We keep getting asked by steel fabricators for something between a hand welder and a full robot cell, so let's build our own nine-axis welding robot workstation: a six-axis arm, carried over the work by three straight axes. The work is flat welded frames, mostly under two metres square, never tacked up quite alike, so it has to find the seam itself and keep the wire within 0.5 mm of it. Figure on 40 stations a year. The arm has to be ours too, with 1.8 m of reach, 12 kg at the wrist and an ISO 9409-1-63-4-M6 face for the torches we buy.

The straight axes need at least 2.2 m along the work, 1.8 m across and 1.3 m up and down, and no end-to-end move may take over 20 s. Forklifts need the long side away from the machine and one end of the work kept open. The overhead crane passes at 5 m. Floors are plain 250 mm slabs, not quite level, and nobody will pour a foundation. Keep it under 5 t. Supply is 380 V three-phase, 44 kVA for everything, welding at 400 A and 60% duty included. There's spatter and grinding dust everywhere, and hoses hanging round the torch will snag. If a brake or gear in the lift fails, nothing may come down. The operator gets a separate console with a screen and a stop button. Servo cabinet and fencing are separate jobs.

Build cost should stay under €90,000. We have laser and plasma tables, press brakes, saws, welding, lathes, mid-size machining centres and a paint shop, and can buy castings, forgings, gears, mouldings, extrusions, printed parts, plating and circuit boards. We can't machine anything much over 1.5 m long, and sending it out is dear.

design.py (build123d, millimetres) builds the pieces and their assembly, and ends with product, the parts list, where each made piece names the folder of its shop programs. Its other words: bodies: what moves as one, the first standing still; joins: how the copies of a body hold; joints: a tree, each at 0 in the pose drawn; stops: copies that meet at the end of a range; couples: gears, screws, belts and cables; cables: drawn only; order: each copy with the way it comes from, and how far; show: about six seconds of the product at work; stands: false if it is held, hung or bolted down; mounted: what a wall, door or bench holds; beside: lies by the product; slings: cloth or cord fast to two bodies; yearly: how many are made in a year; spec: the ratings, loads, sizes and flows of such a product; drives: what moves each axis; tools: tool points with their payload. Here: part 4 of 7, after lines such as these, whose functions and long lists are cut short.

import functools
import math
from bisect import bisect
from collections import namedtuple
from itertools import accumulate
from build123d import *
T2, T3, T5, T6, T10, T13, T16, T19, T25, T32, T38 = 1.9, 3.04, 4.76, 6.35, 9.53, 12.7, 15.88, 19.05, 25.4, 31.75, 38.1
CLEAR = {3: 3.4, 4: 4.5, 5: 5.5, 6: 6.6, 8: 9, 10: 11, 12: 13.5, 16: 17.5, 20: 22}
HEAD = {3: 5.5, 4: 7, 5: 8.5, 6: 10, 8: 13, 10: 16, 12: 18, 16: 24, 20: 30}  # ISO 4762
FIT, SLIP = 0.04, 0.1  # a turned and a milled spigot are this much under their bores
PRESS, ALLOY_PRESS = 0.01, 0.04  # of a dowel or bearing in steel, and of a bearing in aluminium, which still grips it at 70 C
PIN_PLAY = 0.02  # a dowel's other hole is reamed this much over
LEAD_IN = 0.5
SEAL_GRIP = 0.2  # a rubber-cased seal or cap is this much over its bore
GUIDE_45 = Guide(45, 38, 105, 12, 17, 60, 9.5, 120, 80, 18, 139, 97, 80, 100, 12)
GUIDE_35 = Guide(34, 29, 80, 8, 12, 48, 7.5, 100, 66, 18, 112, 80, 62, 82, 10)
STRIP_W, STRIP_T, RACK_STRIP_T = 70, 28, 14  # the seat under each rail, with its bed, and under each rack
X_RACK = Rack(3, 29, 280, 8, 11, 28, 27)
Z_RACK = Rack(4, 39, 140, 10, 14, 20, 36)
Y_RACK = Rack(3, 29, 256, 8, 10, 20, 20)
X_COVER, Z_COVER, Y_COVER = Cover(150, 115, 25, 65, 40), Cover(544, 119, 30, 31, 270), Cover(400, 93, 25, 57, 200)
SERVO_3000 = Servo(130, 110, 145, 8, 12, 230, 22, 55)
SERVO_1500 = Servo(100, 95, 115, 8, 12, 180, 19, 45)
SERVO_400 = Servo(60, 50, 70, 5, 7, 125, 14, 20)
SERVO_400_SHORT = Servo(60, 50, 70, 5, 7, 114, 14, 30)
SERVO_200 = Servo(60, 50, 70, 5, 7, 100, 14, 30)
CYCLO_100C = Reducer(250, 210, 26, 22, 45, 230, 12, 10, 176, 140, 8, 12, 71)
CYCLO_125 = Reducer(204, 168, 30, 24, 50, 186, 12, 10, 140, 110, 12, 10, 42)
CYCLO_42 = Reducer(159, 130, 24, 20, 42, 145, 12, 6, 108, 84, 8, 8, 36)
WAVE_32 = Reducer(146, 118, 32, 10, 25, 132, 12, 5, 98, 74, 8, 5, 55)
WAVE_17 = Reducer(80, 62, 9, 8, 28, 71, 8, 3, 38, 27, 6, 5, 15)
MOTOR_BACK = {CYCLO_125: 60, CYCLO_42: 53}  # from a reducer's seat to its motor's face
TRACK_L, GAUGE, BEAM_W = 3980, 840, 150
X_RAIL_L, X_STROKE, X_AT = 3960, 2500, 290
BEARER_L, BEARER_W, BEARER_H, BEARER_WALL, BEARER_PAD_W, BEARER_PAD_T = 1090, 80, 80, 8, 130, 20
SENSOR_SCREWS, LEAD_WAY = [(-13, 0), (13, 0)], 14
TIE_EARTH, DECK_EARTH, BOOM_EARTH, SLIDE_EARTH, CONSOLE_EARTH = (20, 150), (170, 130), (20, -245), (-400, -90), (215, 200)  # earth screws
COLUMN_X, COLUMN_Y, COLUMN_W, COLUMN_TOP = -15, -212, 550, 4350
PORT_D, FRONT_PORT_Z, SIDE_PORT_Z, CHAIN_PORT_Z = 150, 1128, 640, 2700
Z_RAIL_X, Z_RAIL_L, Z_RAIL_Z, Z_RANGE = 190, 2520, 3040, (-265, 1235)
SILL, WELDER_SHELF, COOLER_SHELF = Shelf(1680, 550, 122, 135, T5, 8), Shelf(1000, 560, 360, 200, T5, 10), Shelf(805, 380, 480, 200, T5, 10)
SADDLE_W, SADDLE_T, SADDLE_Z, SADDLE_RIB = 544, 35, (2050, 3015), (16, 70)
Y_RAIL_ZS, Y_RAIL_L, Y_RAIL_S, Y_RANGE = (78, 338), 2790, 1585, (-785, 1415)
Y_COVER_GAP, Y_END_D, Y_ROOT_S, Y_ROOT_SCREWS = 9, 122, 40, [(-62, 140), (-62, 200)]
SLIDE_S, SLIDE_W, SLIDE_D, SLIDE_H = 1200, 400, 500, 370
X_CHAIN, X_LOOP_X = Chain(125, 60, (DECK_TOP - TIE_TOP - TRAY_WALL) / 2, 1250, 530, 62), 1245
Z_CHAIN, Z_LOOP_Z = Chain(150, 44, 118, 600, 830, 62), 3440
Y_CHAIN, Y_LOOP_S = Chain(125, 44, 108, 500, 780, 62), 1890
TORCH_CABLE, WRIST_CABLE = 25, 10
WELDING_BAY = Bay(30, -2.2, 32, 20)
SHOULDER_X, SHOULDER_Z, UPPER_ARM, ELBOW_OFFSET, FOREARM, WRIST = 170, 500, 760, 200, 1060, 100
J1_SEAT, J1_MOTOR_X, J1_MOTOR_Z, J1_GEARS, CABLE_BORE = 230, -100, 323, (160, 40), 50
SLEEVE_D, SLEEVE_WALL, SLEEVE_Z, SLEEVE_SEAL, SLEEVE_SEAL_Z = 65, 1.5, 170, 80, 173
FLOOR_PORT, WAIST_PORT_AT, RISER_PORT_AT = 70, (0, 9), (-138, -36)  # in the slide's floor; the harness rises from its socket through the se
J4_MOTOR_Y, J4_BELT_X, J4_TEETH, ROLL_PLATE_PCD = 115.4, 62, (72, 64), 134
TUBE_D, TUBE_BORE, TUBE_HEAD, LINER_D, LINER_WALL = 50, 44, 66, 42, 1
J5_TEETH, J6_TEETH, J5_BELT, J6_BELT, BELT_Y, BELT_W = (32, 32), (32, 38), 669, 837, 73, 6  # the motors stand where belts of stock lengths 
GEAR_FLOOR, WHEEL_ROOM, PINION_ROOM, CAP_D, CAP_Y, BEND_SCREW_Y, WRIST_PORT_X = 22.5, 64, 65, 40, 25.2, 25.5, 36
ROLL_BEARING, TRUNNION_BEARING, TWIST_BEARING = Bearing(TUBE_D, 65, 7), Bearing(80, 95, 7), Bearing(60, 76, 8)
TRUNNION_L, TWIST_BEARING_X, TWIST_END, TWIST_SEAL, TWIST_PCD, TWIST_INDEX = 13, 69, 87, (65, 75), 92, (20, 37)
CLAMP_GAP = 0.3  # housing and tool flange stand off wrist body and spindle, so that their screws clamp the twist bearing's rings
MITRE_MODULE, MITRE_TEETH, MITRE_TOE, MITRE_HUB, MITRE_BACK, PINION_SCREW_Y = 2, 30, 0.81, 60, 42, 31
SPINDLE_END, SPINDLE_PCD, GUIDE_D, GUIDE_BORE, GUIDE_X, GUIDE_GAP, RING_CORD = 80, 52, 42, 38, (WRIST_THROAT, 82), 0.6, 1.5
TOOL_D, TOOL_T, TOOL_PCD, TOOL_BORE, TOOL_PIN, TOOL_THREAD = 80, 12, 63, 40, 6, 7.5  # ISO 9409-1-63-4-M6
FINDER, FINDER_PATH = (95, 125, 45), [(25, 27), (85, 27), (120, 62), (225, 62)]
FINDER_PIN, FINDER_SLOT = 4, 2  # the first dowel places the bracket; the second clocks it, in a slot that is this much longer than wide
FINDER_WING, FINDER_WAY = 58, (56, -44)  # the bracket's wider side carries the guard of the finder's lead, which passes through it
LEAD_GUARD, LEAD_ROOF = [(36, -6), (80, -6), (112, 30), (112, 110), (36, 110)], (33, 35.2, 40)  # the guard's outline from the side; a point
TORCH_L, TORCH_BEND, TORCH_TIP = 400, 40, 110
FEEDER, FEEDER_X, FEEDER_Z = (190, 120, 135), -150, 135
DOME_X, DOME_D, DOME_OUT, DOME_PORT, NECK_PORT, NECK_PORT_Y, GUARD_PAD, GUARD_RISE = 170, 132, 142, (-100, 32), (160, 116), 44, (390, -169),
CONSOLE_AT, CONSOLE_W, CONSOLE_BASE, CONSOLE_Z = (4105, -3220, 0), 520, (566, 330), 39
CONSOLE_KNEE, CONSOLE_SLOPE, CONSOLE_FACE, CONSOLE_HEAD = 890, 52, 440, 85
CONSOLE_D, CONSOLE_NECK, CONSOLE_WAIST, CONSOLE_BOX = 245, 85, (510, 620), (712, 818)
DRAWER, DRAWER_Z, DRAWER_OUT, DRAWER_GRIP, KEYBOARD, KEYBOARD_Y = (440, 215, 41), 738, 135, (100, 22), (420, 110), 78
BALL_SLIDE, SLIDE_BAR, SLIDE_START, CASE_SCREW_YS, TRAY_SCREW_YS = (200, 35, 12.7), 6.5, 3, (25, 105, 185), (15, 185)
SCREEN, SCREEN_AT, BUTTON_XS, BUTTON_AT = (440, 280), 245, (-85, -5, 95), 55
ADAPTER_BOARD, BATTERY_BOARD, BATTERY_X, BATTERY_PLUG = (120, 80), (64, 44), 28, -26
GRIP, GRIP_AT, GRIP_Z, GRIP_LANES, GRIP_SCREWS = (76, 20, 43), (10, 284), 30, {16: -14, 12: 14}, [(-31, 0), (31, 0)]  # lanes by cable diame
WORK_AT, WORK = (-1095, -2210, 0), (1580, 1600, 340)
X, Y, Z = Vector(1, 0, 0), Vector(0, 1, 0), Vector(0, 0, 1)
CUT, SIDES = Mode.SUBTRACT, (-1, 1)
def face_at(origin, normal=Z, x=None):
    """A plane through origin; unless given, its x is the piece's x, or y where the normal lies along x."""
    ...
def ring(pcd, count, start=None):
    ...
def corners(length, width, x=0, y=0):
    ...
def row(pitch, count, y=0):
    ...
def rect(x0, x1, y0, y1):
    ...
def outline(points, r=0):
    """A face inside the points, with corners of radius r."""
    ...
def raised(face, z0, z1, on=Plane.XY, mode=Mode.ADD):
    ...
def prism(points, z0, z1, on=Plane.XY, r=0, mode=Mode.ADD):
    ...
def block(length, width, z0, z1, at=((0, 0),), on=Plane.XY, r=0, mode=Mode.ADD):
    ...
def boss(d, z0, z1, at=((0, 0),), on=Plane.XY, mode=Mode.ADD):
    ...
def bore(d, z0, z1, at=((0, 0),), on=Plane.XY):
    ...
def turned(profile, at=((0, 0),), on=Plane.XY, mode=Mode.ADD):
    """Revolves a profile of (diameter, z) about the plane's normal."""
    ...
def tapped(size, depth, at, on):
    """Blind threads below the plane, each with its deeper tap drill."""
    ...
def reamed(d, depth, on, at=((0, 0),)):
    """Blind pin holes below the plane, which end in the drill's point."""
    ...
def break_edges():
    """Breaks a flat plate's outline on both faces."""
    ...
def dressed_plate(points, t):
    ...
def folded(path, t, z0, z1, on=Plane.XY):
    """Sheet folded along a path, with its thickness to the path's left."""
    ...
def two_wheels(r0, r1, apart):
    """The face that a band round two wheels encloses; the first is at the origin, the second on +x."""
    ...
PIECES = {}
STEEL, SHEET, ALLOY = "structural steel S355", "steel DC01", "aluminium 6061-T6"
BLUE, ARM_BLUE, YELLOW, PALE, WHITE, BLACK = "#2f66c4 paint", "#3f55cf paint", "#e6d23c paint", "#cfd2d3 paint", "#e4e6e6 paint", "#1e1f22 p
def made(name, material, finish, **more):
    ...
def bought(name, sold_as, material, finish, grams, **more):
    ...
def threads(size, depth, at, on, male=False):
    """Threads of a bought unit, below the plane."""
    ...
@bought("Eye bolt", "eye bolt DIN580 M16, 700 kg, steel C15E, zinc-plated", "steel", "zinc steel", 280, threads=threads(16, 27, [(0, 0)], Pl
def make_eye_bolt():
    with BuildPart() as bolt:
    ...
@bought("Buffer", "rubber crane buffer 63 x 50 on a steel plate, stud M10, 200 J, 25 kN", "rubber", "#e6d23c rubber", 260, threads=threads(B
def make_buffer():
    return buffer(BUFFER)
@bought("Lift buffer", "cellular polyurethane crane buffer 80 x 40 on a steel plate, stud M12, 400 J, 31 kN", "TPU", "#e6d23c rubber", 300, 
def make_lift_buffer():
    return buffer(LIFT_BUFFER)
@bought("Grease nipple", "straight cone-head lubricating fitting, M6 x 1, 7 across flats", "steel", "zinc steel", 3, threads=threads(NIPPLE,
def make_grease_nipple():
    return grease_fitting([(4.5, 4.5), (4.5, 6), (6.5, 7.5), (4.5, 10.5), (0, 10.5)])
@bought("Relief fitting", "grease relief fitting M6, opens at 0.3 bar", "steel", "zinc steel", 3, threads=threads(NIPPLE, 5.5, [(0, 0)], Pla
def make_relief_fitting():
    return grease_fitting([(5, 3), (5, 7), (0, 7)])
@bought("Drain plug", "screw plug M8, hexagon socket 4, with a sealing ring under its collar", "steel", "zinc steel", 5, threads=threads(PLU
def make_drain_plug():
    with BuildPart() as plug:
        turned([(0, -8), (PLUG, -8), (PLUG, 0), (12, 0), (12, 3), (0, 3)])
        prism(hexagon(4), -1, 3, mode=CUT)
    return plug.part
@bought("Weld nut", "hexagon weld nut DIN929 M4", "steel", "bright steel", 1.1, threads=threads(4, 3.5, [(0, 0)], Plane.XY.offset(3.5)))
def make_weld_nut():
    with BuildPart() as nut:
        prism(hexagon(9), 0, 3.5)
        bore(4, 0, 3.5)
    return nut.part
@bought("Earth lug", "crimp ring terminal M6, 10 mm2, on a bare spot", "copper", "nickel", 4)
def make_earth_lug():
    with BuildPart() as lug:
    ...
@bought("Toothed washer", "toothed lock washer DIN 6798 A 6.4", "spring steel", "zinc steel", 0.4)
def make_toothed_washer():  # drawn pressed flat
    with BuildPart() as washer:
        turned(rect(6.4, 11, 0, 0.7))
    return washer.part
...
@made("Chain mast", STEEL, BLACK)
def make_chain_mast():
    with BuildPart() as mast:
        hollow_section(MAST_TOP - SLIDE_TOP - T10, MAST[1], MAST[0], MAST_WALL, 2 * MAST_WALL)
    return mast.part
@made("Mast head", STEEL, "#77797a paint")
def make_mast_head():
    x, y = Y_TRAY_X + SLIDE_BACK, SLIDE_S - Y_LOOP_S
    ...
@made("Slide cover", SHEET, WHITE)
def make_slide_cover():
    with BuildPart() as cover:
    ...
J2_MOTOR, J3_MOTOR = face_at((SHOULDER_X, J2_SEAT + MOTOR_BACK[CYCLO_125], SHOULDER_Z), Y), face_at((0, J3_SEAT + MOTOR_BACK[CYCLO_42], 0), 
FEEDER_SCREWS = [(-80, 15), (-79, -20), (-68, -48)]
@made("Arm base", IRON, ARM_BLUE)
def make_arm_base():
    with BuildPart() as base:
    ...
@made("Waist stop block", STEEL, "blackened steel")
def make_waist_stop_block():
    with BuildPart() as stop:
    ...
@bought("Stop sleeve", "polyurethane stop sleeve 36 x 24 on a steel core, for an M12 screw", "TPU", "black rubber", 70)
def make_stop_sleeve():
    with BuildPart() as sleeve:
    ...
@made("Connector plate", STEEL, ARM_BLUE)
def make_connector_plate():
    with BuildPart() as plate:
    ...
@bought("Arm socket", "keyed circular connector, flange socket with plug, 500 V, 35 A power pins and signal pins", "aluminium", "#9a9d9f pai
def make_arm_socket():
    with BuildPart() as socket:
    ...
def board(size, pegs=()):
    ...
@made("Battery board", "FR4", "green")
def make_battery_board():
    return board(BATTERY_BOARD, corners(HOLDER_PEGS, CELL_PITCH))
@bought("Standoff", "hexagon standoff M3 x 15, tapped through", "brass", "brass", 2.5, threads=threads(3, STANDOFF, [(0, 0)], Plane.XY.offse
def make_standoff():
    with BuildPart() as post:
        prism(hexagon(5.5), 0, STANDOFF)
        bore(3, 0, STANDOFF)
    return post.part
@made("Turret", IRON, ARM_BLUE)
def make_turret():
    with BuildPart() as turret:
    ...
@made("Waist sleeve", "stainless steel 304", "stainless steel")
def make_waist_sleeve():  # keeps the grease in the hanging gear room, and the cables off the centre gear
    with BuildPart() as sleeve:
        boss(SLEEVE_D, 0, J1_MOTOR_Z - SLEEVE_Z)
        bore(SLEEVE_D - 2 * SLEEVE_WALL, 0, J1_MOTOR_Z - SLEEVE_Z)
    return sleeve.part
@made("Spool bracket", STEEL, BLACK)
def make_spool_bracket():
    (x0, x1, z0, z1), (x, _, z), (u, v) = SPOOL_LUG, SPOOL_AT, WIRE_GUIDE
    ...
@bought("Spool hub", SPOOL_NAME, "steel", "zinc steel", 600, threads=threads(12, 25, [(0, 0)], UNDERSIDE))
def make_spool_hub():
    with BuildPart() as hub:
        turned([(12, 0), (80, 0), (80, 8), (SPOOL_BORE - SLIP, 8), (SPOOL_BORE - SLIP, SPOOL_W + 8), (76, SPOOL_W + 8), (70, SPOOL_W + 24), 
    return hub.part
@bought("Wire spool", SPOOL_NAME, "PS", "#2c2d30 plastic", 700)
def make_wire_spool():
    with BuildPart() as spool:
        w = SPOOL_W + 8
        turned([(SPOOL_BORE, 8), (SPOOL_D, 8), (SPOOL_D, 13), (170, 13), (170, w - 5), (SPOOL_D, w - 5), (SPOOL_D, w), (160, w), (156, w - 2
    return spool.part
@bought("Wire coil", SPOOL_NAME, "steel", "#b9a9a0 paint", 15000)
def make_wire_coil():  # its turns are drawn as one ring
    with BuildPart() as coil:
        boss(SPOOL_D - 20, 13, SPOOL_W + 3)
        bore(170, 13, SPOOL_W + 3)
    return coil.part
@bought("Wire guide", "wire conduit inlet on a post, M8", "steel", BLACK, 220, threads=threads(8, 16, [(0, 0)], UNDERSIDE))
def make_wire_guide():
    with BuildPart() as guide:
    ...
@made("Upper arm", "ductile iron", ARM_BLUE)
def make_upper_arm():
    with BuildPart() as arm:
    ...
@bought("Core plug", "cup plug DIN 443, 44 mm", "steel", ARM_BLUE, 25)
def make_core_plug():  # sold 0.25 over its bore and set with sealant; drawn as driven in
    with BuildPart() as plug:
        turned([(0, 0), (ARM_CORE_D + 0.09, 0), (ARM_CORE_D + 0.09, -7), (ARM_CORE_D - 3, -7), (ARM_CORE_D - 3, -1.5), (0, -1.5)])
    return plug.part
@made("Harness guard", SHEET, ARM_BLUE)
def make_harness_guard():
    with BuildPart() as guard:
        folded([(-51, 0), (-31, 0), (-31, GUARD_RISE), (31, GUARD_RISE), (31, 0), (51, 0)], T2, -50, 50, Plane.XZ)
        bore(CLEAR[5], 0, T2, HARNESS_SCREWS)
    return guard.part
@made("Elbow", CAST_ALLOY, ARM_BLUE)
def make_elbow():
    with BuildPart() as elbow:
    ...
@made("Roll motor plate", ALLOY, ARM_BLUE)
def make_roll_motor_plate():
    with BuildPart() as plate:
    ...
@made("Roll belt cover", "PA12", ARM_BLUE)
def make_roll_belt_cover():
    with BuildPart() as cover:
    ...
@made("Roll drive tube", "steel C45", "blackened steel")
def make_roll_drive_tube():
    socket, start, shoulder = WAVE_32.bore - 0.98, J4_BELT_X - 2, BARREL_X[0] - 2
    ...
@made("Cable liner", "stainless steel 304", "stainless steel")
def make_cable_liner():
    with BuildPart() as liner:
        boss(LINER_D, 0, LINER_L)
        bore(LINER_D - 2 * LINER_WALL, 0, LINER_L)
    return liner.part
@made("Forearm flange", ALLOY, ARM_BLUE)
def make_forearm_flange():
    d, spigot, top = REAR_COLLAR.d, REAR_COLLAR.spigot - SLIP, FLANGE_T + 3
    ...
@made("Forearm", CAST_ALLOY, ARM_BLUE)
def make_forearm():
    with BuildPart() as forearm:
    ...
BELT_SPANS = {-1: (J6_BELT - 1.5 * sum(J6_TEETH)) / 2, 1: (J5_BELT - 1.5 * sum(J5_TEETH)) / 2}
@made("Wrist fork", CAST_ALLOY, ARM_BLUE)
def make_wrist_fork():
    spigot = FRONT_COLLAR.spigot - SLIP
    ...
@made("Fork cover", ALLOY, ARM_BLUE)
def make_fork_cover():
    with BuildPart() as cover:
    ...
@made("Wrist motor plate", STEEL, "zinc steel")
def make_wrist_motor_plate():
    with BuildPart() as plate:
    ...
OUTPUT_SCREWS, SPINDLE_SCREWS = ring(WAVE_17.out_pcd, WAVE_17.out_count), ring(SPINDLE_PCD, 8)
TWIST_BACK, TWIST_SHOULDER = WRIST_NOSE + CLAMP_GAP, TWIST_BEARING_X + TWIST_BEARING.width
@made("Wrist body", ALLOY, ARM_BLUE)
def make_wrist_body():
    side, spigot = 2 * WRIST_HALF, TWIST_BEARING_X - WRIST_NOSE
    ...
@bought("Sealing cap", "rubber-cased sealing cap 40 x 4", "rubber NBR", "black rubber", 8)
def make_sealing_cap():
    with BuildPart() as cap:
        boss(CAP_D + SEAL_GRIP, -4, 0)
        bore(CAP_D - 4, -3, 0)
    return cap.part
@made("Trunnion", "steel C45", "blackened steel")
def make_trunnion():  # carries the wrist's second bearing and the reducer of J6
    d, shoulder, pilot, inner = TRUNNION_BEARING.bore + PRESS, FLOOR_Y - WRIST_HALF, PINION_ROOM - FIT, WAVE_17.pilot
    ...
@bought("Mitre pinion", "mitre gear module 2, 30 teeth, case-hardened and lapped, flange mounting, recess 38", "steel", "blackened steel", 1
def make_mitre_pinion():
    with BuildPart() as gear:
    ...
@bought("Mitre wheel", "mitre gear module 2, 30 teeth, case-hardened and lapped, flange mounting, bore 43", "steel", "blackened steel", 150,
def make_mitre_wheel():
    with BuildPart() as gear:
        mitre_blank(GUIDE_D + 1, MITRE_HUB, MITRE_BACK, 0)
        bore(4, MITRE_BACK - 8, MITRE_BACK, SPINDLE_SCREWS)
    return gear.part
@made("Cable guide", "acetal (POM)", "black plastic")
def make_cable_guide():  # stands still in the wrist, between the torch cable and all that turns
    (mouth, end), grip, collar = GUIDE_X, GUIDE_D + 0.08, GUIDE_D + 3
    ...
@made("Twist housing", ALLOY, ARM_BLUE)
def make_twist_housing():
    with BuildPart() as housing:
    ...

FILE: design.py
@made("Twist spindle", "steel C45", "blackened steel")
def make_twist_spindle():
    d, hole, hub, gland = TWIST_BEARING.bore + PRESS, GUIDE_D + GUIDE_GAP, MITRE_HUB + FIT, GUIDE_D + 2.5
    with BuildPart() as spindle:
        turned([(hole, MITRE_BACK), (hub, MITRE_BACK), (hub, MITRE_BACK - 2), (WHEEL_ROOM - 1, MITRE_BACK - 2), (WHEEL_ROOM - 1, TWIST_BEARING_X), (d, TWIST_BEARING_X), (d, SPINDLE_END - LEAD_IN),
                (d - 1, SPINDLE_END), (gland, SPINDLE_END), (gland, SPINDLE_END - 2), (hole, SPINDLE_END - 2)])
        bore(CLEAR[4], MITRE_BACK, SPINDLE_END, SPINDLE_SCREWS)
    return spindle.part

PIECES["Guide ring"] = {"bought": f"ORING {GUIDE_D}x{RING_CORD}"}


def make_guide_ring():
    with BuildPart() as seal:
        Torus((GUIDE_D + RING_CORD) / 2, RING_CORD / 2)
    return seal.part


@made("Tool flange", "steel C45", "blackened steel")
def make_tool_flange():
    hub, socket, hole, face = TWIST_SEAL[0], TWIST_BEARING.bore + PRESS + FIT, GUIDE_D + GUIDE_GAP, Plane.XY.offset(WRIST)
    with BuildPart() as flange:
        turned([(hole, SPINDLE_END + CLAMP_GAP), (socket, SPINDLE_END + CLAMP_GAP), (socket, TWIST_SHOULDER), (hub - 1, TWIST_SHOULDER), (hub, TWIST_SHOULDER + 1), (hub, WRIST - TOOL_T), (TOOL_D, WRIST - TOOL_T),
                (TOOL_D, WRIST - LEAD_IN), (TOOL_D - 1, WRIST), (TOOL_BORE + 1, WRIST), (TOOL_BORE, WRIST - LEAD_IN), (TOOL_BORE, GUIDE_X[1] + 1), (hole, GUIDE_X[1] + 1)])
        with Locations(*[(x, y, WRIST) for x, y in SPINDLE_SCREWS]):
            CounterBoreHole(CLEAR[4] / 2, 4, 4.5)
        tapped(6, TOOL_THREAD, ring(TOOL_PCD, 4), face)
        reamed(TOOL_PIN + PIN_PLAY, 7, face, [(0, TOOL_PCD / 2)])
    return flange.part


TORCH_NAME = "water-cooled robot MIG torch 500 A, long neck, with collision sensor for a flange ISO 9409-1-63-4-M6"
SENSOR_FLAT = face_at((0, 0, FINDER_PATH[0][1]), Z)
FINDER_SCREWS, FINDER_DOWELS, FINDER_FACE = [(42, 0), (58, 0)], [(32, 0), (68, 0)], face_at((FINDER_PATH[-1][0] - FINDER[0] / 2, 0, FINDER_PATH[-1][1]), -Z)
TORCH_TOE = Vector(TORCH_L, 0, 0) + Vector(math.cos(math.radians(TORCH_BEND)), 0, -math.sin(math.radians(TORCH_BEND))) * TORCH_TIP


@bought("Collision sensor", TORCH_NAME, "aluminium", "aluminium", 650, threads=threads(5, 10, FINDER_SCREWS, SENSOR_FLAT))
def make_collision_sensor():
    with BuildPart() as sensor:
        turned([(TORCH_CABLE + 9, -4), (TOOL_BORE - FIT, -4), (TOOL_BORE - FIT, 0), (TOOL_D, 0), (TOOL_D, 10), (52, 10), (52, 74), (50, 76), (0, 76), (0, 20), (TORCH_CABLE + 9, 20)], on=Plane.YZ)
        boss(TOOL_PIN, -5, 0, [(0, TOOL_PCD / 2)], Plane.YZ)
        prism(rect(24, 74, -12, 12), -8, 0, SENSOR_FLAT)
        bore(5, -10, 0, FINDER_SCREWS, SENSOR_FLAT)
        bore(FINDER_PIN - PRESS, -6, 0, FINDER_DOWELS, SENSOR_FLAT)
        bore(CLEAR[6], 0, 10, ring(TOOL_PCD, 4), Plane.YZ)
    return sensor.part


@bought("Torch body", TORCH_NAME, "PA6", "black plastic", 450)
def make_torch_body():
    with BuildPart() as holder:
        turned([(0, 76), (50, 76), (50, 104), (42, 110), (42, 145), (30, 150), (30, 170), (0, 170)], on=Plane.YZ)
    return holder.part


@bought("Torch neck", TORCH_NAME, "brass", "#a98a62 paint", 800)
def make_torch_neck():
    way = (TORCH_TOE - Vector(TORCH_L, 0, 0)).normalized()
    with BuildPart() as neck:
        with BuildLine():
            FilletPolyline((170, 0, 0), (TORCH_L, 0, 0), TORCH_TOE - way * 60, radius=70)
        with BuildSketch(Plane.YZ.offset(170)):
            Circle(9)
        sweep()
        turned([(0, -75), (25, -75), (25, -22), (17, 0), (14, 0), (14, -12), (0, -12)], on=Plane(TORCH_TOE, Y, way))  # gas nozzle
    return neck.part


def finder_blank():
    with BuildPart() as blank:
        folded(FINDER_PATH, T5, -28, FINDER_WING, Plane.XZ)
        bore(LEAD_WAY, 0, T5, [FINDER_WAY], SENSOR_FLAT)
        bore(CLEAR[5], 0, T5, FINDER_SCREWS, SENSOR_FLAT)
        bore(CLEAR[5], -T5, 0, corners(50, 36), FINDER_FACE)
    return blank.part


def finder_slot():
    (x, y), r = FINDER_DOWELS[1], (FINDER_PIN + PIN_PLAY) / 2
    return Pos(x - FINDER_SLOT / 2, y) * two_wheels(r, r, FINDER_SLOT)


@made("Finder bracket", STEEL, "zinc steel")
def make_finder_bracket():
    with BuildPart() as bracket:
        add(finder_blank())
        bore(FINDER_PIN + PIN_PLAY, 0, T5, FINDER_DOWELS[:1], SENSOR_FLAT)
        raised(finder_slot(), 0, T5, SENSOR_FLAT, CUT)
    return bracket.part


@made("Finder lead guard", SHEET, "zinc steel")
def make_finder_lead_guard():
    (x, z, slope), side = LEAD_ROOF, -FINDER_WING - T2
    along = Vector(math.cos(math.radians(slope)), 0, math.sin(math.radians(slope)))
    with BuildPart() as guard:
        folded([(-30, 0), (side, 0), (side, -75)], T2, -45, 115, face_at((x, 0, z), along, Y))
        prism(LEAD_GUARD, 20, 70, Plane.XZ, mode=Mode.INTERSECT)
    return guard.part


@bought("Seam finder", "laser seam finder and 3D camera 12 V 5.9 W, 350 to 700 mm", "aluminium", BLACK, 606, threads=threads(5, 10, corners(50, 36), Plane.XY))
def make_seam_finder():
    with BuildPart() as finder:
        block(*FINDER[:2], -FINDER[2], 0, r=8)
        block(36, 26, FINDER[0] / 2 - 2, FINDER[0] / 2, row(60, 2, -FINDER[2] / 2), Plane.YZ, 4, CUT)  # spatter windows
        boss(14, -FINDER[0] / 2 - 16, -FINDER[0] / 2, [(45, -FINDER[2] / 2)], Plane.YZ)
        bore(5, -10, 0, corners(50, 36))
        for turn, size in zip(range(0, 360, 90), FINDER[:2] * 2):  # cooling ribs in chevrons
            for leg in range(8, 33, 8):
                vee = outline([(-leg, 0), (0, leg), (0, leg - 4), (4 - leg, 0), (0, 4 - leg), (0, -leg)])
                raised(Rot(0, 0, turn) * Pos(size / 2 - 4, 0) * vee, -FINDER[2], 1.5 - FINDER[2], mode=CUT)
        bore(6, -FINDER[2], 2 - FINDER[2], corners(FINDER[0] - 14, FINDER[1] - 14))  # the lid's sunk screws
    return finder.part


FEEDER_FEET = corners(130, 44, 0, -26)


@made("Feeder bracket", STEEL, BLACK)
def make_feeder_bracket():
    y, x0, x1 = J3_MOTOR.origin.Y + T5, FEEDER_X - FEEDER[0] / 2, FEEDER_X + FEEDER[0] / 2
    with BuildPart() as bracket:
        folded([(y, -30), (y, FEEDER_Z), (-FEEDER[1] / 2, FEEDER_Z)], T5, x0, x1, Plane.YZ)
        prism([(x0, -30), (x1 - 55, -30), (x0, FEEDER_Z - 45)], -y, 0, Plane.XZ, mode=CUT)
        bore(CLEAR[6], 0, T5, FEEDER_SCREWS, J3_MOTOR)
        bore(CLEAR[6], FEEDER_Z - T5, FEEDER_Z, shifted(FEEDER_FEET, (FEEDER_X, 0)))
    return bracket.part


@bought("Wire feeder", "four-roll robot wire feeder 24 V 80 W", "steel", "#2c2d30 paint", 5500, threads=threads(6, 14, FEEDER_FEET, Plane.XY.offset(14)))
def make_wire_feeder():
    length, width, height = FEEDER
    with BuildPart() as feeder:
        block(length, width, 0, height, r=6)
        turned([(0, -length / 2 - 30), (16, -length / 2 - 30), (16, 0), (44, 0), (44, length / 2 + 35), (26, length / 2 + 55), (0, length / 2 + 55)], [(0, ELBOW_OFFSET - FEEDER_Z)], Plane.YZ)
        for y in (-width / 2, width / 2 - 3):
            block(44, 6, y, y + 3, [(x, z) for x in (-45, 45) for z in range(60, 140, 22)], Plane.XZ, mode=CUT)
        bore(6, 0, 14, FEEDER_FEET)
    return feeder.part


# ================================================================ Console
CONSOLE_FLOOR, CONSOLE_IN = CONSOLE_Z + T10, CONSOLE_W / 2 - T2
DESK = Plane(Pos(0, 0, CONSOLE_KNEE) * Rot(CONSOLE_SLOPE, 0, 0))
BROW, NAPE = (tuple(DESK.from_local_coords((0, CONSOLE_FACE, z)))[1:] for z in (0, -CONSOLE_HEAD))
THROAT = (CONSOLE_NECK, NAPE[1] - (NAPE[0] - CONSOLE_NECK) * math.tan(math.radians(CONSOLE_SLOPE)))
BOX_BACK, DRAWER_MID, RUNNER_X = DRAWER[1] + 15, DRAWER_Z + DRAWER[2] / 2, DRAWER[0] / 2 + BALL_SLIDE[2] + T10 / 2
KEYBOARD_SCREWS = row(200, 2, -KEYBOARD[1] / 2 - 8)
DRAWER_NUTS = [(0, DRAWER_OUT + T2 + HEAD[4] / 2), *shifted(KEYBOARD_SCREWS, (0, KEYBOARD_Y))]  # for the stop screw and the keyboard
SCREEN_SCREWS, BUTTONS = corners(SCREEN[0] - 14, SCREEN[1] - 14, 0, SCREEN_AT), [(x, BUTTON_AT) for x in BUTTON_XS]
BATTEN_ZS = (CONSOLE_FLOOR + 110, CONSOLE_WAIST[0] - 40)
CONSOLE_FEET, COMPUTER_AT, ADAPTER_AT = corners(470, 284, 0, CONSOLE_D / 2 + 15), (-90, 120), (135, 120)
ADAPTER_POSTS, COMPUTER_SCREWS = corners(ADAPTER_BOARD[0] - 10, ADAPTER_BOARD[1] - 10, *ADAPTER_AT), corners(240, 100)


@made("Console base", STEEL, WHITE)
def make_console_base():
    with BuildPart() as base:
        block(*CONSOLE_BASE, 0, T10, [(0, CONSOLE_D / 2 + 15)], r=8)
        break_edges()
        bore(8, 0, T10, CONSOLE_FEET)
        bore(6, 0, T10, [CONSOLE_EARTH])
        bore(CLEAR[3], 0, T10, ADAPTER_POSTS)
        bore(5, 0, T10, shifted(COMPUTER_SCREWS, COMPUTER_AT) + shifted(GRIP_SCREWS, GRIP_AT))
    return base.part


@bought("Console foot", "levelling foot 50 mm, M8", "steel", "black plastic", 90, threads=threads(8, 9, [(0, 0)], Plane.XY.offset(CONSOLE_Z + 9), True))
def make_console_foot():
    with BuildPart() as foot:
        turned([(0, 0), (50, 0), (50, 10), (18, 22), (18, CONSOLE_Z), (8, CONSOLE_Z), (8, CONSOLE_Z + 9), (0, CONSOLE_Z + 9)])
    return foot.part


@bought("Cable grip", "twin cable clamp for 16 and 12 mm, strain relief", "PA6", "black plastic", 60)
def make_cable_grip():  # its two halves are drawn as one
    with BuildPart() as grip:
        block(*GRIP[:2], 0, GRIP[2], r=4)
        for d, x in GRIP_LANES.items():
            bore(d, -GRIP[1], GRIP[1], [(x, GRIP_Z)], Plane.XZ)
        bore(CLEAR[5], 0, GRIP[2], GRIP_SCREWS)
    return grip.part


@made("Console side", SHEET, WHITE)
def make_console_side():
    with BuildPart() as side:
        dressed_plate([(0, CONSOLE_FLOOR), (0, CONSOLE_KNEE), BROW, NAPE, THROAT, (CONSOLE_NECK, CONSOLE_BOX[1]), (BOX_BACK, CONSOLE_BOX[1]), (BOX_BACK, CONSOLE_BOX[0]), (CONSOLE_NECK, CONSOLE_BOX[0]),
                       (CONSOLE_NECK, CONSOLE_WAIST[1]), (CONSOLE_D, CONSOLE_WAIST[0]), (CONSOLE_D, CONSOLE_FLOOR)], T2)
    return side.part


def desk_openings():
    block(SCREEN[0] - 30, SCREEN[1] - 30, -T3, T3, [(0, SCREEN_AT)], DESK, 3, CUT)
    bore(22.3, -T3, T3, BUTTONS, DESK)  # IEC 60947 panel holes
    bore(CLEAR[4], -T3, T3, SCREEN_SCREWS, DESK)


@made("Console front", SHEET, WHITE)
def make_console_front():
    with BuildPart() as front:
        folded([NAPE, BROW, (0, CONSOLE_KNEE), (0, CONSOLE_FLOOR)], T2, -CONSOLE_IN, CONSOLE_IN, Plane.YZ)
        block(DRAWER[0] + 2 * SLIDE_BAR + 3, DRAWER[2] + 2, -T2, 0, [(0, DRAWER_Z + DRAWER[2] / 2)], Plane.XZ, mode=CUT)
        desk_openings()
    return front.part


@made("Console fascia", SHEET, "#3a3b3d paint")
def make_console_fascia():
    w, top = CONSOLE_IN - 14, DESK.from_local_coords((0, CONSOLE_FACE + 60, 0))
    with BuildPart() as fascia:
        folded([(0, CONSOLE_KNEE - 62), (0, CONSOLE_KNEE), (top.Y, top.Z)], T2, -w, w, Plane.YZ)
        with BuildSketch(DESK):  # arched brow
            with BuildLine():
                ThreePointArc((-w, CONSOLE_FACE), (0, CONSOLE_FACE + 48), (w, CONSOLE_FACE))
                Polyline((w, CONSOLE_FACE), (w, CONSOLE_FACE + 70), (-w, CONSOLE_FACE + 70), (-w, CONSOLE_FACE))
            make_face()
        extrude(amount=T3, both=True, mode=CUT)
        fillet(fascia.edges().filter_by(Axis.Y).group_by(Axis.Z)[0], 50)
        desk_openings()
    return fascia.part


@made("Console nape", SHEET, WHITE)
def make_console_nape():
    start = DESK.from_local_coords((0, CONSOLE_FACE - T2, -CONSOLE_HEAD))
    with BuildPart() as nape:
        folded([(CONSOLE_NECK, CONSOLE_BOX[1]), THROAT, (start.Y, start.Z)], T2, -CONSOLE_IN, CONSOLE_IN, Plane.YZ)
    return nape.part


@made("Drawer case top", SHEET, WHITE)
def make_drawer_case_top():
    with BuildPart() as top:
        folded([(BOX_BACK, CONSOLE_BOX[0] + T2), (BOX_BACK, CONSOLE_BOX[1]), (CONSOLE_NECK - T2, CONSOLE_BOX[1])], T2, 1 - CONSOLE_IN, CONSOLE_IN - 1, Plane.YZ)
        bore(CLEAR[4], -BOX_BACK, T2 - BOX_BACK, row(2 * RUNNER_X, 2, DRAWER_MID), Plane.XZ)
    return top.part


@made("Drawer case bottom", SHEET, WHITE)
def make_drawer_case_bottom():
    with BuildPart() as bottom:
        folded([(CONSOLE_NECK, CONSOLE_WAIST[1] + 1), (CONSOLE_NECK, CONSOLE_BOX[0]), (BOX_BACK, CONSOLE_BOX[0])], T2, -CONSOLE_IN, CONSOLE_IN, Plane.YZ)
    return bottom.part


@made("Console door", SHEET, WHITE)
def make_console_door():
    with BuildPart() as door:
        folded([(CONSOLE_D, CONSOLE_FLOOR + 1), (CONSOLE_D, CONSOLE_WAIST[0]), (CONSOLE_NECK, CONSOLE_WAIST[1])], T2, 1 - CONSOLE_IN, CONSOLE_IN - 1, Plane.YZ)
        bore(CLEAR[5], -CONSOLE_D, T2 - CONSOLE_D, [p for z in BATTEN_ZS for p in row(440, 2, z)], Plane.XZ)
        block(90, 110, -CONSOLE_D, T2 - CONSOLE_D, [(20, CONSOLE_FLOOR)], Plane.XZ, 15, CUT)  # cable way
    return door.part


@made("Door batten", STEEL, WHITE)
def make_door_batten():
    with BuildPart() as batten:
        block(2 * CONSOLE_IN, 25, 0, T6)
        bore(5, 0, T6, row(440, 2))
    return batten.part


@made("Drawer runner", STEEL, WHITE)
def make_drawer_runner():  # carries a ball slide
    with BuildPart() as runner:
        prism(rect(T2, BOX_BACK - T2, CONSOLE_BOX[0] + T2, DRAWER_Z + DRAWER[2]), -T10 / 2, T10 / 2)
        bore(4, -T10, T10, [(y, DRAWER_MID) for y in CASE_SCREW_YS])
        tapped(4, 10, [(0, 0)], face_at((BOX_BACK - T2, DRAWER_MID, 0), X))
    return runner.part


BALL_SLIDE_NAME = "ball drawer slide 35 x 12.7, 200 long, 135 travel, 20 kg"
TRAY_SCREWS = [(y, 0) for y in TRAY_SCREW_YS]


@bought("Drawer slide", BALL_SLIDE_NAME, "steel", "zinc steel", 130)
def make_drawer_slide():
    length, height, width = BALL_SLIDE
    with BuildPart() as channel:
        block(length, height, 0.7, width, [(SLIDE_START + length / 2, 0)])
        block(length, height - 3, 0, width - 1.5, [(SLIDE_START + length / 2, 0)], mode=CUT)
        bore(CLEAR[4], 0, width, [(y, 0) for y in CASE_SCREW_YS])
    return channel.part


@bought("Drawer slide bar", BALL_SLIDE_NAME, "steel", "zinc steel", 90, threads=threads(4, SLIDE_BAR, TRAY_SCREWS, UNDERSIDE))
def make_drawer_slide_bar():  # drawn as one with its balls
    length, height, _ = BALL_SLIDE
    with BuildPart() as bar:
        block(length, height - 3.06, 0, SLIDE_BAR, [(SLIDE_START + length / 2, 0)])
        bore(4, 0, SLIDE_BAR, TRAY_SCREWS)
        bore(12, 0, SLIDE_BAR, [(CASE_SCREW_YS[0] + DRAWER_OUT, 0)])  # the way to the channel's first screw
    return bar.part


@made("Drawer", SHEET, WHITE)
def make_drawer():
    w, d, h = DRAWER
    with BuildPart() as drawer:
        folded([(-w / 2, h), (-w / 2, 0), (w / 2, 0), (w / 2, h)], T2, -d, 0, Plane.XZ)
        bore(CLEAR[4], 0, T2, DRAWER_NUTS)
        bore(CLEAR[4], -w / 2, w / 2, [(y, h / 2) for y in TRAY_SCREW_YS], Plane.YZ)
    return drawer.part


@made("Drawer front", SHEET, WHITE)
def make_drawer_front():
    with BuildPart() as front:
        block(DRAWER[0] + 28, DRAWER[2] + 20, 0, T3, r=4)
        block(*DRAWER_GRIP, 0, T3, r=10, mode=CUT)
    return front.part


@bought("Keyboard", "industrial USB keyboard with trackball", "ABS", "black plastic", 700)
def make_keyboard():
    with BuildPart() as keyboard:
        block(*KEYBOARD, 0, 20, r=6)
        block(16, 18, 3.5, 6, KEYBOARD_SCREWS)
        bore(CLEAR[4], 3.5, 6, KEYBOARD_SCREWS)
        block(15, 15, 20, 25, [(x - 45, y) for x, _ in row(19, 16) for y, _ in row(20, 5)])
        turned([(0, 20), (44, 20), (36, 29), (18, 34), (0, 35)], [(160, 0)])
    return keyboard.part


SCREEN_NAME = "touch monitor 17.3 inch, 24 V 25 W"


@bought("Monitor", SCREEN_NAME, "aluminium", "black plastic", 3300)
def make_monitor():
    with BuildPart() as monitor:
        block(*SCREEN, 0, 6, r=6)
        block(SCREEN[0] - 32, SCREEN[1] - 32, -45, 0, r=4)
        block(SCREEN[0] - 50, SCREEN[1] - 50, 3, 6, mode=CUT)
        with Locations(*[(x, y - SCREEN_AT, 6) for x, y in SCREEN_SCREWS]):
            CounterBoreHole(CLEAR[4] / 2, 4, 3)
    return monitor.part


@bought("Monitor screen", SCREEN_NAME, "PC", "#c9dbe2 plastic", 300)
def make_monitor_screen():
    with BuildPart() as screen:
        block(SCREEN[0] - 50, SCREEN[1] - 50, 3, 5)
    return screen.part


def button_thread(male):
    return [{"male": male, "d": 22, "pitch": 1.5, "from": [0, 0, -2 * T2], "to": [0, 0, -12 if male else -2 * T2 - 6]}]


def button(head):
    with BuildPart() as switch:
        turned([(0, -40), (19, -40), (19, -12), (22, -12), (22, 0), (29.5, 0), (29.5, 9), *head])
    return switch.part


@bought("Push button", "push button 22 mm, 1 NO, 24 V 3 A", "PA6", "#9fd6b4 plastic", 35, threads=button_thread(True))
def make_push_button():
    return button([(22, 9), (22, 13), (0, 14)])


@bought("Stop button", "compact mushroom stop button, latching, two NC contacts, 24 V 3 A", "PA6", "red plastic", 56, threads=button_thread(True))
def make_stop_button():
    return button([(20, 11), (20, 20), (40, 22), (40, 33), (30, 38), (0, 39)])


@bought("Button nut", "fixing ring M22 x 1.5", "PA6", "grey plastic", 4, threads=button_thread(False))
def make_button_nut():
    with BuildPart() as nut:
        turned(rect(22, 29, -2 * T2 - 6, -2 * T2))
    return nut.part


@bought("Host computer", "fanless industrial computer 24 V 60 W", "aluminium", "#3a3b3d paint", 2800)
def make_host_computer():
    with BuildPart() as computer:
        block(256, 130, 0, 3, r=4)
        block(220, 150, 0, 70, r=4)
        block(5, 150, 58, 70, row(12, 17), mode=CUT)
        bore(CLEAR[5], 0, 3, COMPUTER_SCREWS)
    return computer.part


@made("Adapter board", "FR4", "green")
def make_adapter_board():
    return board(ADAPTER_BOARD)


@bought("Workpiece", "customer's welded frame", "steel", "#6d6661 paint", 330000, prop=True)
def make_workpiece():
    length, width, height = WORK
    with BuildPart() as frame:
        block(length, 90, 0, height, [(0, 45 - width / 2)])
        block(length, 40, 0, height, [(0, width / 2 - 20)])
        block(110, width + 130, 0, 190, [(x + 110, -65) for x, _ in row(620, 3)])
        block(length - 200, width - 100, 0, 10)
    return frame.part


# ================================================================ Bought guides, covers and drive parts
TRAVEL_REDUCER = "cycloidal reducer size 125, 41 to 1, 1225 N m, sealed"
LIFT_REDUCER = "cycloidal reducer size 125, 81 to 1, 1225 N m, sealed"
CROSS_REDUCER = "cycloidal reducer size 42, 41 to 1, 412 N m, sealed"
WAIST_REDUCER = "hollow cycloidal reducer size 100 with centre gear, 147 to 1, 980 N m"
SHOULDER_REDUCER = "cycloidal reducer size 125, 145 to 1, 1225 N m"
ELBOW_REDUCER = "cycloidal reducer size 42, 126 to 1, 412 N m"
ROLL_REDUCER = "strain wave reducer, large bore 44, size 32, 80 to 1, 118 N m"
BEND_REDUCER = "strain wave reducer, sealed, input shaft on its own two bearings, high torque, size 17, 100 to 1, mean load 51 N m"
TWIST_REDUCER = "strain wave reducer, sealed, input shaft on its own two bearings, high torque, size 17, 51 to 1, mean load 34 N m"
SERVO_3000_NAME = "AC servo motor 400 V 3 kW, 9.55 N m, with 24 V brake, thermal protector and absolute encoder"
SERVO_1500_NAME = "AC servo motor 400 V 1500 W, 4.8 N m, with 24 V brake, thermal protector and absolute encoder"
SERVO_400_NAME = "AC servo motor 200 V 400 W, 1.27 N m, with 24 V brake, thermal protector and absolute encoder, shaft cut to 20"
SERVO_200_NAME = "AC servo motor 200 V 200 W, 0.64 N m, with 24 V brake, thermal protector and absolute encoder"
SERVO_400_SHORT_NAME = "short AC servo motor 200 V 400 W, 1.27 N m, with 24 V brake, thermal protector and absolute encoder"
X_COVERS = [(TRACK_L - BEARER_L) / 2 - side * X_AT for side in SIDES]
Z_COVERS = [SADDLE_Z[0] - SILL.top, COLUMN_TOP - SADDLE_Z[1]]
Y_TIP_S = Y_RAIL_S + Y_RAIL_L / 2 + 10
Y_COVERS = [SLIDE_S - SLIDE_W / 2 - Y_ROOT_S, Y_TIP_S - SLIDE_S - SLIDE_W / 2]
RACK_LEG = RACK_STRIP_T + X_RACK.side + 2  # the rear covers' inner legs end above the rack


def block_threads(guide):
    return threads(guide.block_screw, guide.flange, corners(guide.along, guide.across), Plane.XY.offset(guide.top))


RESIN = "filled epoxy resin for casting guide seats, 160 MPa in compression"


@bought("Travel rail bed", f"{RESIN}, 2 kg pack", "resin", "dark grey plastic", 1750)
def make_travel_rail_bed():
    return rail_bed(GUIDE_45, X_RAIL_L)


@bought("Lift rail bed", f"{RESIN}, 1.25 kg pack", "resin", "dark grey plastic", 1110)
def make_lift_rail_bed():
    return rail_bed(GUIDE_45, Z_RAIL_L)


@bought("Cross rail bed", f"{RESIN}, 1.1 kg pack", "resin", "dark grey plastic", 1080)
def make_cross_rail_bed():
    return rail_bed(GUIDE_35, Y_RAIL_L)


@bought("Travel rail", "profile rail size 45, 3960 long", "bearing steel", "ground steel", 41000)
def make_travel_rail():
    return rail(GUIDE_45, X_RAIL_L)


@bought("Travel rack", "hardened rack module 3, 2639 long", "steel C45", "bright steel", 15000)
def make_travel_rack():
    return toothed_rack(X_RACK)


@bought("Travel chain", "cable chain 60 x 125, radius 168, with shelves", "PA6", "#2e2f32 plastic", 4200, flexible=True)
def make_travel_chain():
    return cable_chain(X_CHAIN)


@bought("Lift rail", "profile rail size 45, 2520 long", "bearing steel", "ground steel", 26000)
def make_lift_rail():
    return rail(GUIDE_45, Z_RAIL_L)


@bought("Lift rack", "hardened rack module 4, 1759 long", "steel C45", "bright steel", 18000)
def make_lift_rack():
    return toothed_rack(Z_RACK)


@bought("Lift chain", "cable chain 44 x 150, radius 118, with dividers and shelves", "PA6", "#2e2f32 plastic", 2500, flexible=True)
def make_lift_chain():
    return cable_chain(Z_CHAIN, -WELDING_BAY.lift)


@bought("Cross rail", "profile rail size 35, 2790 long", "bearing steel", "ground steel", 17500)
def make_cross_rail():
    return rail(GUIDE_35, Y_RAIL_L)


@bought("Cross rack", "hardened rack module 3, 2413 long", "steel C45", "bright steel", 13700)
def make_cross_rack():
    return toothed_rack(Y_RACK)


@bought("Cross chain", "cable chain 44 x 125, radius 108, with dividers and shelves", "PA6", "#2e2f32 plastic", 2000, flexible=True)
def make_cross_chain():
    return cable_chain(Y_CHAIN, WELDING_BAY.cross)


@bought("Travel block", "runner block size 45, flanged, screwed from below, self-lubricating, 77 kN", "bearing steel", "ground steel", 2790)
def make_travel_block():
    return guide_block(GUIDE_45, CLEAR[10])


@bought("Lift block", "runner block size 45, flanged, tapped, self-lubricating, 77 kN", "bearing steel", "ground steel", 2790, threads=block_threads(GUIDE_45))
def make_lift_block():
    return guide_block(GUIDE_45, GUIDE_45.block_screw)


@bought("Rail clamp", "spring-applied rail brake size 45, 9 kN, opened by air", "steel", "nickel", 3300, threads=block_threads(GUIDE_45))
def make_rail_clamp():
    return guide_block(GUIDE_45, GUIDE_45.block_screw, 175)


@bought("Cross block", "runner block size 35, flanged, tapped, self-lubricating, 49.5 kN", "bearing steel", "ground steel", 1560, threads=block_threads(GUIDE_35))
def make_cross_block():
    return guide_block(GUIDE_35, GUIDE_35.block_screw)


@fixed_frame("Travel cover frame", X_COVER, 210)
def make_travel_cover_frame():
    return cover_frame(X_COVER)


@fixed_frame("Lift cover frame", Z_COVER, 465)
def make_lift_cover_frame():
    return cover_frame(Z_COVER)


@fixed_frame("Cross cover frame", Y_COVER, 340)
def make_cross_cover_frame():
    return cover_frame(Y_COVER)


@way_cover("Long front bellows", X_COVER, "#1c1c1e fabric", 1600)
def make_long_front_bellows():
    return bellows(X_COVER, X_COVERS[0])


@way_cover("Short front bellows", X_COVER, "#1c1c1e fabric", 1600)
def make_short_front_bellows():
    return bellows(X_COVER, X_COVERS[1])


@way_cover("Long rear bellows", X_COVER, "#1c1c1e fabric", 1500)
def make_long_rear_bellows():
    return bellows(X_COVER, X_COVERS[0], (RACK_LEG, 0))


@way_cover("Short rear bellows", X_COVER, "#1c1c1e fabric", 1500)
def make_short_rear_bellows():
    return bellows(X_COVER, X_COVERS[1], (0, RACK_LEG))


@way_cover("Lower lift cover", Z_COVER, "#6f7173 fabric", 2800)
def make_lower_lift_cover():
    return bellows(Z_COVER, Z_COVERS[0])


@way_cover("Upper lift cover", Z_COVER, "#8b8d90 fabric", 2800)
def make_upper_lift_cover():
    return bellows(Z_COVER, Z_COVERS[1])


@way_cover("Inner cross bellows", Y_COVER, "#1c1c1e fabric", 2400)
def make_inner_cross_bellows():
    return bellows(Y_COVER, Y_COVERS[0])


@way_cover("Outer cross bellows", Y_COVER, "#1c1c1e fabric", 2400)
def make_outer_cross_bellows():
    return bellows(Y_COVER, Y_COVERS[1])


@bought("Servo 3 kW", SERVO_3000_NAME, "steel", BLACK, 9200)
def make_servo_3_kw():
    return servo_case(SERVO_3000)


@bought("Servo 3 kW rotor", SERVO_3000_NAME, "steel", "bright steel", 2300, threads=shaft_thread(SERVO_3000))
def make_servo_3_kw_rotor():
    return servo_shaft(SERVO_3000)


@bought("Servo 1500 W", SERVO_1500_NAME, "steel", BLACK, 4480)
def make_servo_1500_w():
    return servo_case(SERVO_1500)


@bought("Servo 1500 W rotor", SERVO_1500_NAME, "steel", "bright steel", 1120, threads=shaft_thread(SERVO_1500))
def make_servo_1500_w_rotor():
    return servo_shaft(SERVO_1500)


@bought("Servo 400 W", SERVO_400_NAME, "steel", BLACK, 1360)
def make_servo_400_w():
    return servo_case(SERVO_400)


@bought("Servo 400 W rotor", SERVO_400_NAME, "steel", "bright steel", 340)
def make_servo_400_w_rotor():
    return servo_shaft(SERVO_400)


@bought("Servo 200 W", SERVO_200_NAME, "steel", BLACK, 1040)
def make_servo_200_w():
    return servo_case(SERVO_200)


@bought("Servo 200 W rotor", SERVO_200_NAME, "steel", "bright steel", 260)
def make_servo_200_w_rotor():
    return servo_shaft(SERVO_200)


@bought("Short servo 400 W", SERVO_400_SHORT_NAME, "steel", BLACK, 1200)
def make_short_servo_400_w():
    return servo_case(SERVO_400_SHORT)


@bought("Short servo 400 W rotor", SERVO_400_SHORT_NAME, "steel", "bright steel", 300)
def make_short_servo_400_w_rotor():
    return servo_shaft(SERVO_400_SHORT)


@bought("Grommet 14", "push-in rubber grommet for a 14 mm hole", "rubber EPDM", "black rubber", 2)
def make_grommet_14():
    return grommet(LEAD_WAY, 16)


@bought("Grommet 32", "push-in rubber grommet for a 32 mm hole", "rubber EPDM", "black rubber", 5)
def make_grommet_32():
    return grommet(DOME_PORT[1], 22)


@bought("Grommet 50", "push-in rubber grommet for a 50 mm hole", "rubber EPDM", "black rubber", 6)
def make_grommet_50():
    return grommet(CABLE_BORE, 12)


@bought("Grommet 70", "push-in rubber grommet for a 70 mm hole", "rubber EPDM", "black rubber", 12)
def make_grommet_70():
    return grommet(FLOOR_PORT, 22)


@bought("Grommet 150", "push-in rubber grommet for a 150 mm hole", "rubber EPDM", "black rubber", 18)
def make_grommet_150():
    return grommet(PORT_D, 15)

@bought("Travel reducer", TRAVEL_REDUCER, "alloy steel", BLACK, 9035)
def make_travel_reducer():
    return reducer_case(CYCLO_125)


@bought("Travel reducer output", TRAVEL_REDUCER, "bearing steel", "bright steel", 4865, threads=output_threads(CYCLO_125))
def make_travel_reducer_output():
    return reducer_output(CYCLO_125)


@bought("Travel input gear", TRAVEL_REDUCER, "alloy steel", "bright steel", 450)
def make_travel_input_gear():
    return input_gear(SERVO_1500, CYCLO_125.bore - 2, MOTOR_BACK[CYCLO_125] + 25)


@bought("Lift reducer", LIFT_REDUCER, "alloy steel", BLACK, 9035)
def make_lift_reducer():
    return reducer_case(CYCLO_125)


@bought("Lift reducer output", LIFT_REDUCER, "bearing steel", "bright steel", 4865, threads=output_threads(CYCLO_125))
def make_lift_reducer_output():
    return reducer_output(CYCLO_125)


@bought("Lift input gear", LIFT_REDUCER, "alloy steel", "bright steel", 450)
def make_lift_input_gear():
    return input_gear(SERVO_3000, CYCLO_125.bore - 2, MOTOR_BACK[CYCLO_125] + 25)


@bought("Cross reducer", CROSS_REDUCER, "alloy steel", BLACK, 4095)
def make_cross_reducer():
    return reducer_case(CYCLO_42)


@bought("Cross reducer output", CROSS_REDUCER, "bearing steel", "bright steel", 2205, threads=output_threads(CYCLO_42))
def make_cross_reducer_output():
    return reducer_output(CYCLO_42)


@bought("Cross input gear", CROSS_REDUCER, "alloy steel", "bright steel", 450)
def make_cross_input_gear():
    return input_gear(SERVO_1500, CYCLO_42.bore - 2, MOTOR_BACK[CYCLO_42] + 25)


@bought("Waist reducer", WAIST_REDUCER, "alloy steel", BLACK, 11375)
def make_waist_reducer():
    return reducer_case(CYCLO_100C, True)


@bought("Waist reducer output", WAIST_REDUCER, "bearing steel", "bright steel", 6125, threads=output_threads(CYCLO_100C))
def make_waist_reducer_output():
    return reducer_output(CYCLO_100C)


@bought("Waist lip seal", WAIST_REDUCER, "rubber NBR", "black rubber", 40)
def make_waist_lip_seal():
    return lip_seal(CYCLO_100C.out, CYCLO_100C.out + 14)


@bought("Sleeve seal", "radial shaft seal 65 x 80 x 8, DIN 3760", "rubber NBR", "black rubber", 16)
def make_sleeve_seal():
    return lip_seal(SLEEVE_D, SLEEVE_SEAL + SEAL_GRIP)


@bought("Twist seal", "radial shaft seal 65 x 75 x 8, slim", "rubber NBR", "black rubber", 12)
def make_twist_seal():
    return lip_seal(TWIST_SEAL[0], TWIST_SEAL[1] + SEAL_GRIP)


@bought("Waist input gear", WAIST_REDUCER, "alloy steel", "bright steel", 330)
def make_waist_input_gear():
    return input_gear(SERVO_3000, J1_GEARS[1] - 0.5, 65)


@bought("Waist centre gear", WAIST_REDUCER, "alloy steel", "bright steel", 3100)
def make_waist_centre_gear():
    return centre_gear_blank(CYCLO_100C)


@bought("Shoulder reducer", SHOULDER_REDUCER, "alloy steel", BLACK, 9035)
def make_shoulder_reducer():
    return reducer_case(CYCLO_125, True)


@bought("Shoulder reducer output", SHOULDER_REDUCER, "bearing steel", "bright steel", 4865, threads=output_threads(CYCLO_125))
def make_shoulder_reducer_output():
    return reducer_output(CYCLO_125)


@bought("Shoulder lip seal", SHOULDER_REDUCER, "rubber NBR", "black rubber", 40)
def make_shoulder_lip_seal():
    return lip_seal(CYCLO_125.out, CYCLO_125.out + 14)


@bought("Shoulder input gear", SHOULDER_REDUCER, "alloy steel", "bright steel", 450)
def make_shoulder_input_gear():
    return input_gear(SERVO_3000, CYCLO_125.bore - 2, MOTOR_BACK[CYCLO_125] + 25)


@bought("Elbow reducer", ELBOW_REDUCER, "alloy steel", BLACK, 4095)
def make_elbow_reducer():
    return reducer_case(CYCLO_42, True)


@bought("Elbow reducer output", ELBOW_REDUCER, "bearing steel", "bright steel", 2205, threads=output_threads(CYCLO_42))
def make_elbow_reducer_output():
    return reducer_output(CYCLO_42)


@bought("Elbow lip seal", ELBOW_REDUCER, "rubber NBR", "black rubber", 40)
def make_elbow_lip_seal():
    return lip_seal(CYCLO_42.out, CYCLO_42.out + 14)


@bought("Elbow input gear", ELBOW_REDUCER, "alloy steel", "bright steel", 450)
def make_elbow_input_gear():
    return input_gear(SERVO_1500, CYCLO_42.bore - 2, MOTOR_BACK[CYCLO_42] + 25)


@bought("Roll reducer", ROLL_REDUCER, "alloy steel", "grey steel", 2405)
def make_roll_reducer():
    return reducer_case(WAVE_32)


@bought("Roll reducer output", ROLL_REDUCER, "bearing steel", "bright steel", 1295, threads=output_threads(WAVE_32))
def make_roll_reducer_output():
    return reducer_output(WAVE_32)


@bought("Roll wave generator", ROLL_REDUCER, "alloy steel", "bright steel", 360)
def make_roll_wave_generator():
    return wave_input(WAVE_32, 16, TUBE_BORE)


@bought("Bend reducer", BEND_REDUCER, "alloy steel", "grey steel", 416)
def make_bend_reducer():
    return reducer_case(WAVE_17)


@bought("Bend reducer output", BEND_REDUCER, "bearing steel", "bright steel", 224, threads=output_threads(WAVE_17))
def make_bend_reducer_output():
    return reducer_output(WAVE_17)


@bought("Bend wave generator", BEND_REDUCER, "alloy steel", "bright steel", 60)
def make_bend_wave_generator():
    return wave_input(WAVE_17, 10, 0)


@bought("Twist reducer", TWIST_REDUCER, "alloy steel", "grey steel", 416)
def make_twist_reducer():
    return reducer_case(WAVE_17)


@bought("Twist reducer output", TWIST_REDUCER, "bearing steel", "bright steel", 224, threads=output_threads(WAVE_17))
def make_twist_reducer_output():
    return reducer_output(WAVE_17)


@bought("Twist wave generator", TWIST_REDUCER, "alloy steel", "bright steel", 60)
def make_twist_wave_generator():
    return wave_input(WAVE_17, 10, 0)


@bought("Roll bearing outer ring", "thin ball bearing 6810-2RS C4, 50 x 65 x 7, with play for a tight alloy seat", "bearing steel", "ground steel", 34)
def make_roll_bearing_outer_ring():
    return bearing_ring(ROLL_BEARING, True)


@bought("Roll bearing inner ring", "thin ball bearing 6810-2RS C4, 50 x 65 x 7, with play for a tight alloy seat", "bearing steel", "ground steel", 18)
def make_roll_bearing_inner_ring():
    return bearing_ring(ROLL_BEARING, False)


@bought("Trunnion bearing outer ring", "thin-section ball bearing, sealed, 80 x 95 x 7, clearance C4 for a tight alloy seat", "bearing steel", "ground steel", 52)
def make_trunnion_bearing_outer_ring():
    return bearing_ring(TRUNNION_BEARING, True)


@bought("Trunnion bearing inner ring", "thin-section ball bearing, sealed, 80 x 95 x 7, clearance C4 for a tight alloy seat", "bearing steel", "ground steel", 28)
def make_trunnion_bearing_inner_ring():
    return bearing_ring(TRUNNION_BEARING, False)


@bought("Twist bearing outer ring", "slim crossed roller bearing 60 x 76 x 8", "bearing steel", "ground steel", 60)
def make_twist_bearing_outer_ring():
    return bearing_ring(TWIST_BEARING, True)


@bought("Twist bearing inner ring", "slim crossed roller bearing 60 x 76 x 8", "bearing steel", "ground steel", 34)
def make_twist_bearing_inner_ring():
    return bearing_ring(TWIST_BEARING, False)


@bought("Pulley 32", "timing pulley HTD 3M, 32 teeth, 6 mm belt, bore 14", "aluminium", "aluminium", 12, threads=pulley_thread(32, 14))
def make_pulley_32():
    return pulley(32, 14)


@bought("Pulley 38", "timing pulley HTD 3M, 38 teeth, 6 mm belt, bore 14", "aluminium", "aluminium", 18, threads=pulley_thread(38, 14))
def make_pulley_38():
    return pulley(38, 14)


@bought("Pulley 64", "timing pulley HTD 3M, 64 teeth, 6 mm belt, bore 14", "aluminium", "aluminium", 58, threads=pulley_thread(64, 14))
def make_pulley_64():
    return pulley(64, 14)


@bought("Pulley 72", "timing pulley HTD 3M, 72 teeth, 6 mm belt, bore 50", "aluminium", "aluminium", 38, threads=pulley_thread(72, TUBE_D))
def make_pulley_72():
    return pulley(72, TUBE_D)


@bought("Roll belt", "timing belt HTD 3M, 6 wide, 435 long", "rubber", "black rubber", 6, flexible=True)
def make_roll_belt():
    return belt(J4_TEETH, J4_MOTOR_Y)


@bought("J5 belt", "timing belt HTD 3M, 6 wide, 669 long", "rubber", "black rubber", 9, flexible=True)
def make_j5_belt():
    return belt(J5_TEETH, BELT_SPANS[1])


@bought("J6 belt", "timing belt HTD 3M, 6 wide, 837 long", "rubber", "black rubber", 11, flexible=True)
def make_j6_belt():
    return belt(J6_TEETH, BELT_SPANS[-1])


# ================================================================ Places, joins and order of assembly
PLACES, BODIES, JOINS, JOINTS, COUPLES, DRIVES, SLINGS, STOPS = {}, {"track": []}, [], [], [], [], [], []
FLIP, HERE = Rot(180, 0, 0), Location()


def spot(origin, normal=Z, x=None):
    return face_at(origin, normal, x).location


def way(place, direction=Z):
    return (place * Pos(direction)).position - place.position


def put(name, body, *places):
    """Enters copies of a piece, and gives their names."""
    known = PLACES.setdefault(name, [])
    names = [f"{name}-{len(known) + k + 1}" for k in range(len(places))]
    known += places
    BODIES.setdefault(body, []).extend(names)
    return names


def via(body, frame, *points):
    return [(body, (frame * Pos(*point)).position) for point in points]


def step(copies, direction, travel=150):
    return {"put": list(copies), "from": direction, "travel": travel}


def join(kind, copies, others):
    JOINS.extend([copy, other, kind] for copy in copies for other in others)
    return copies
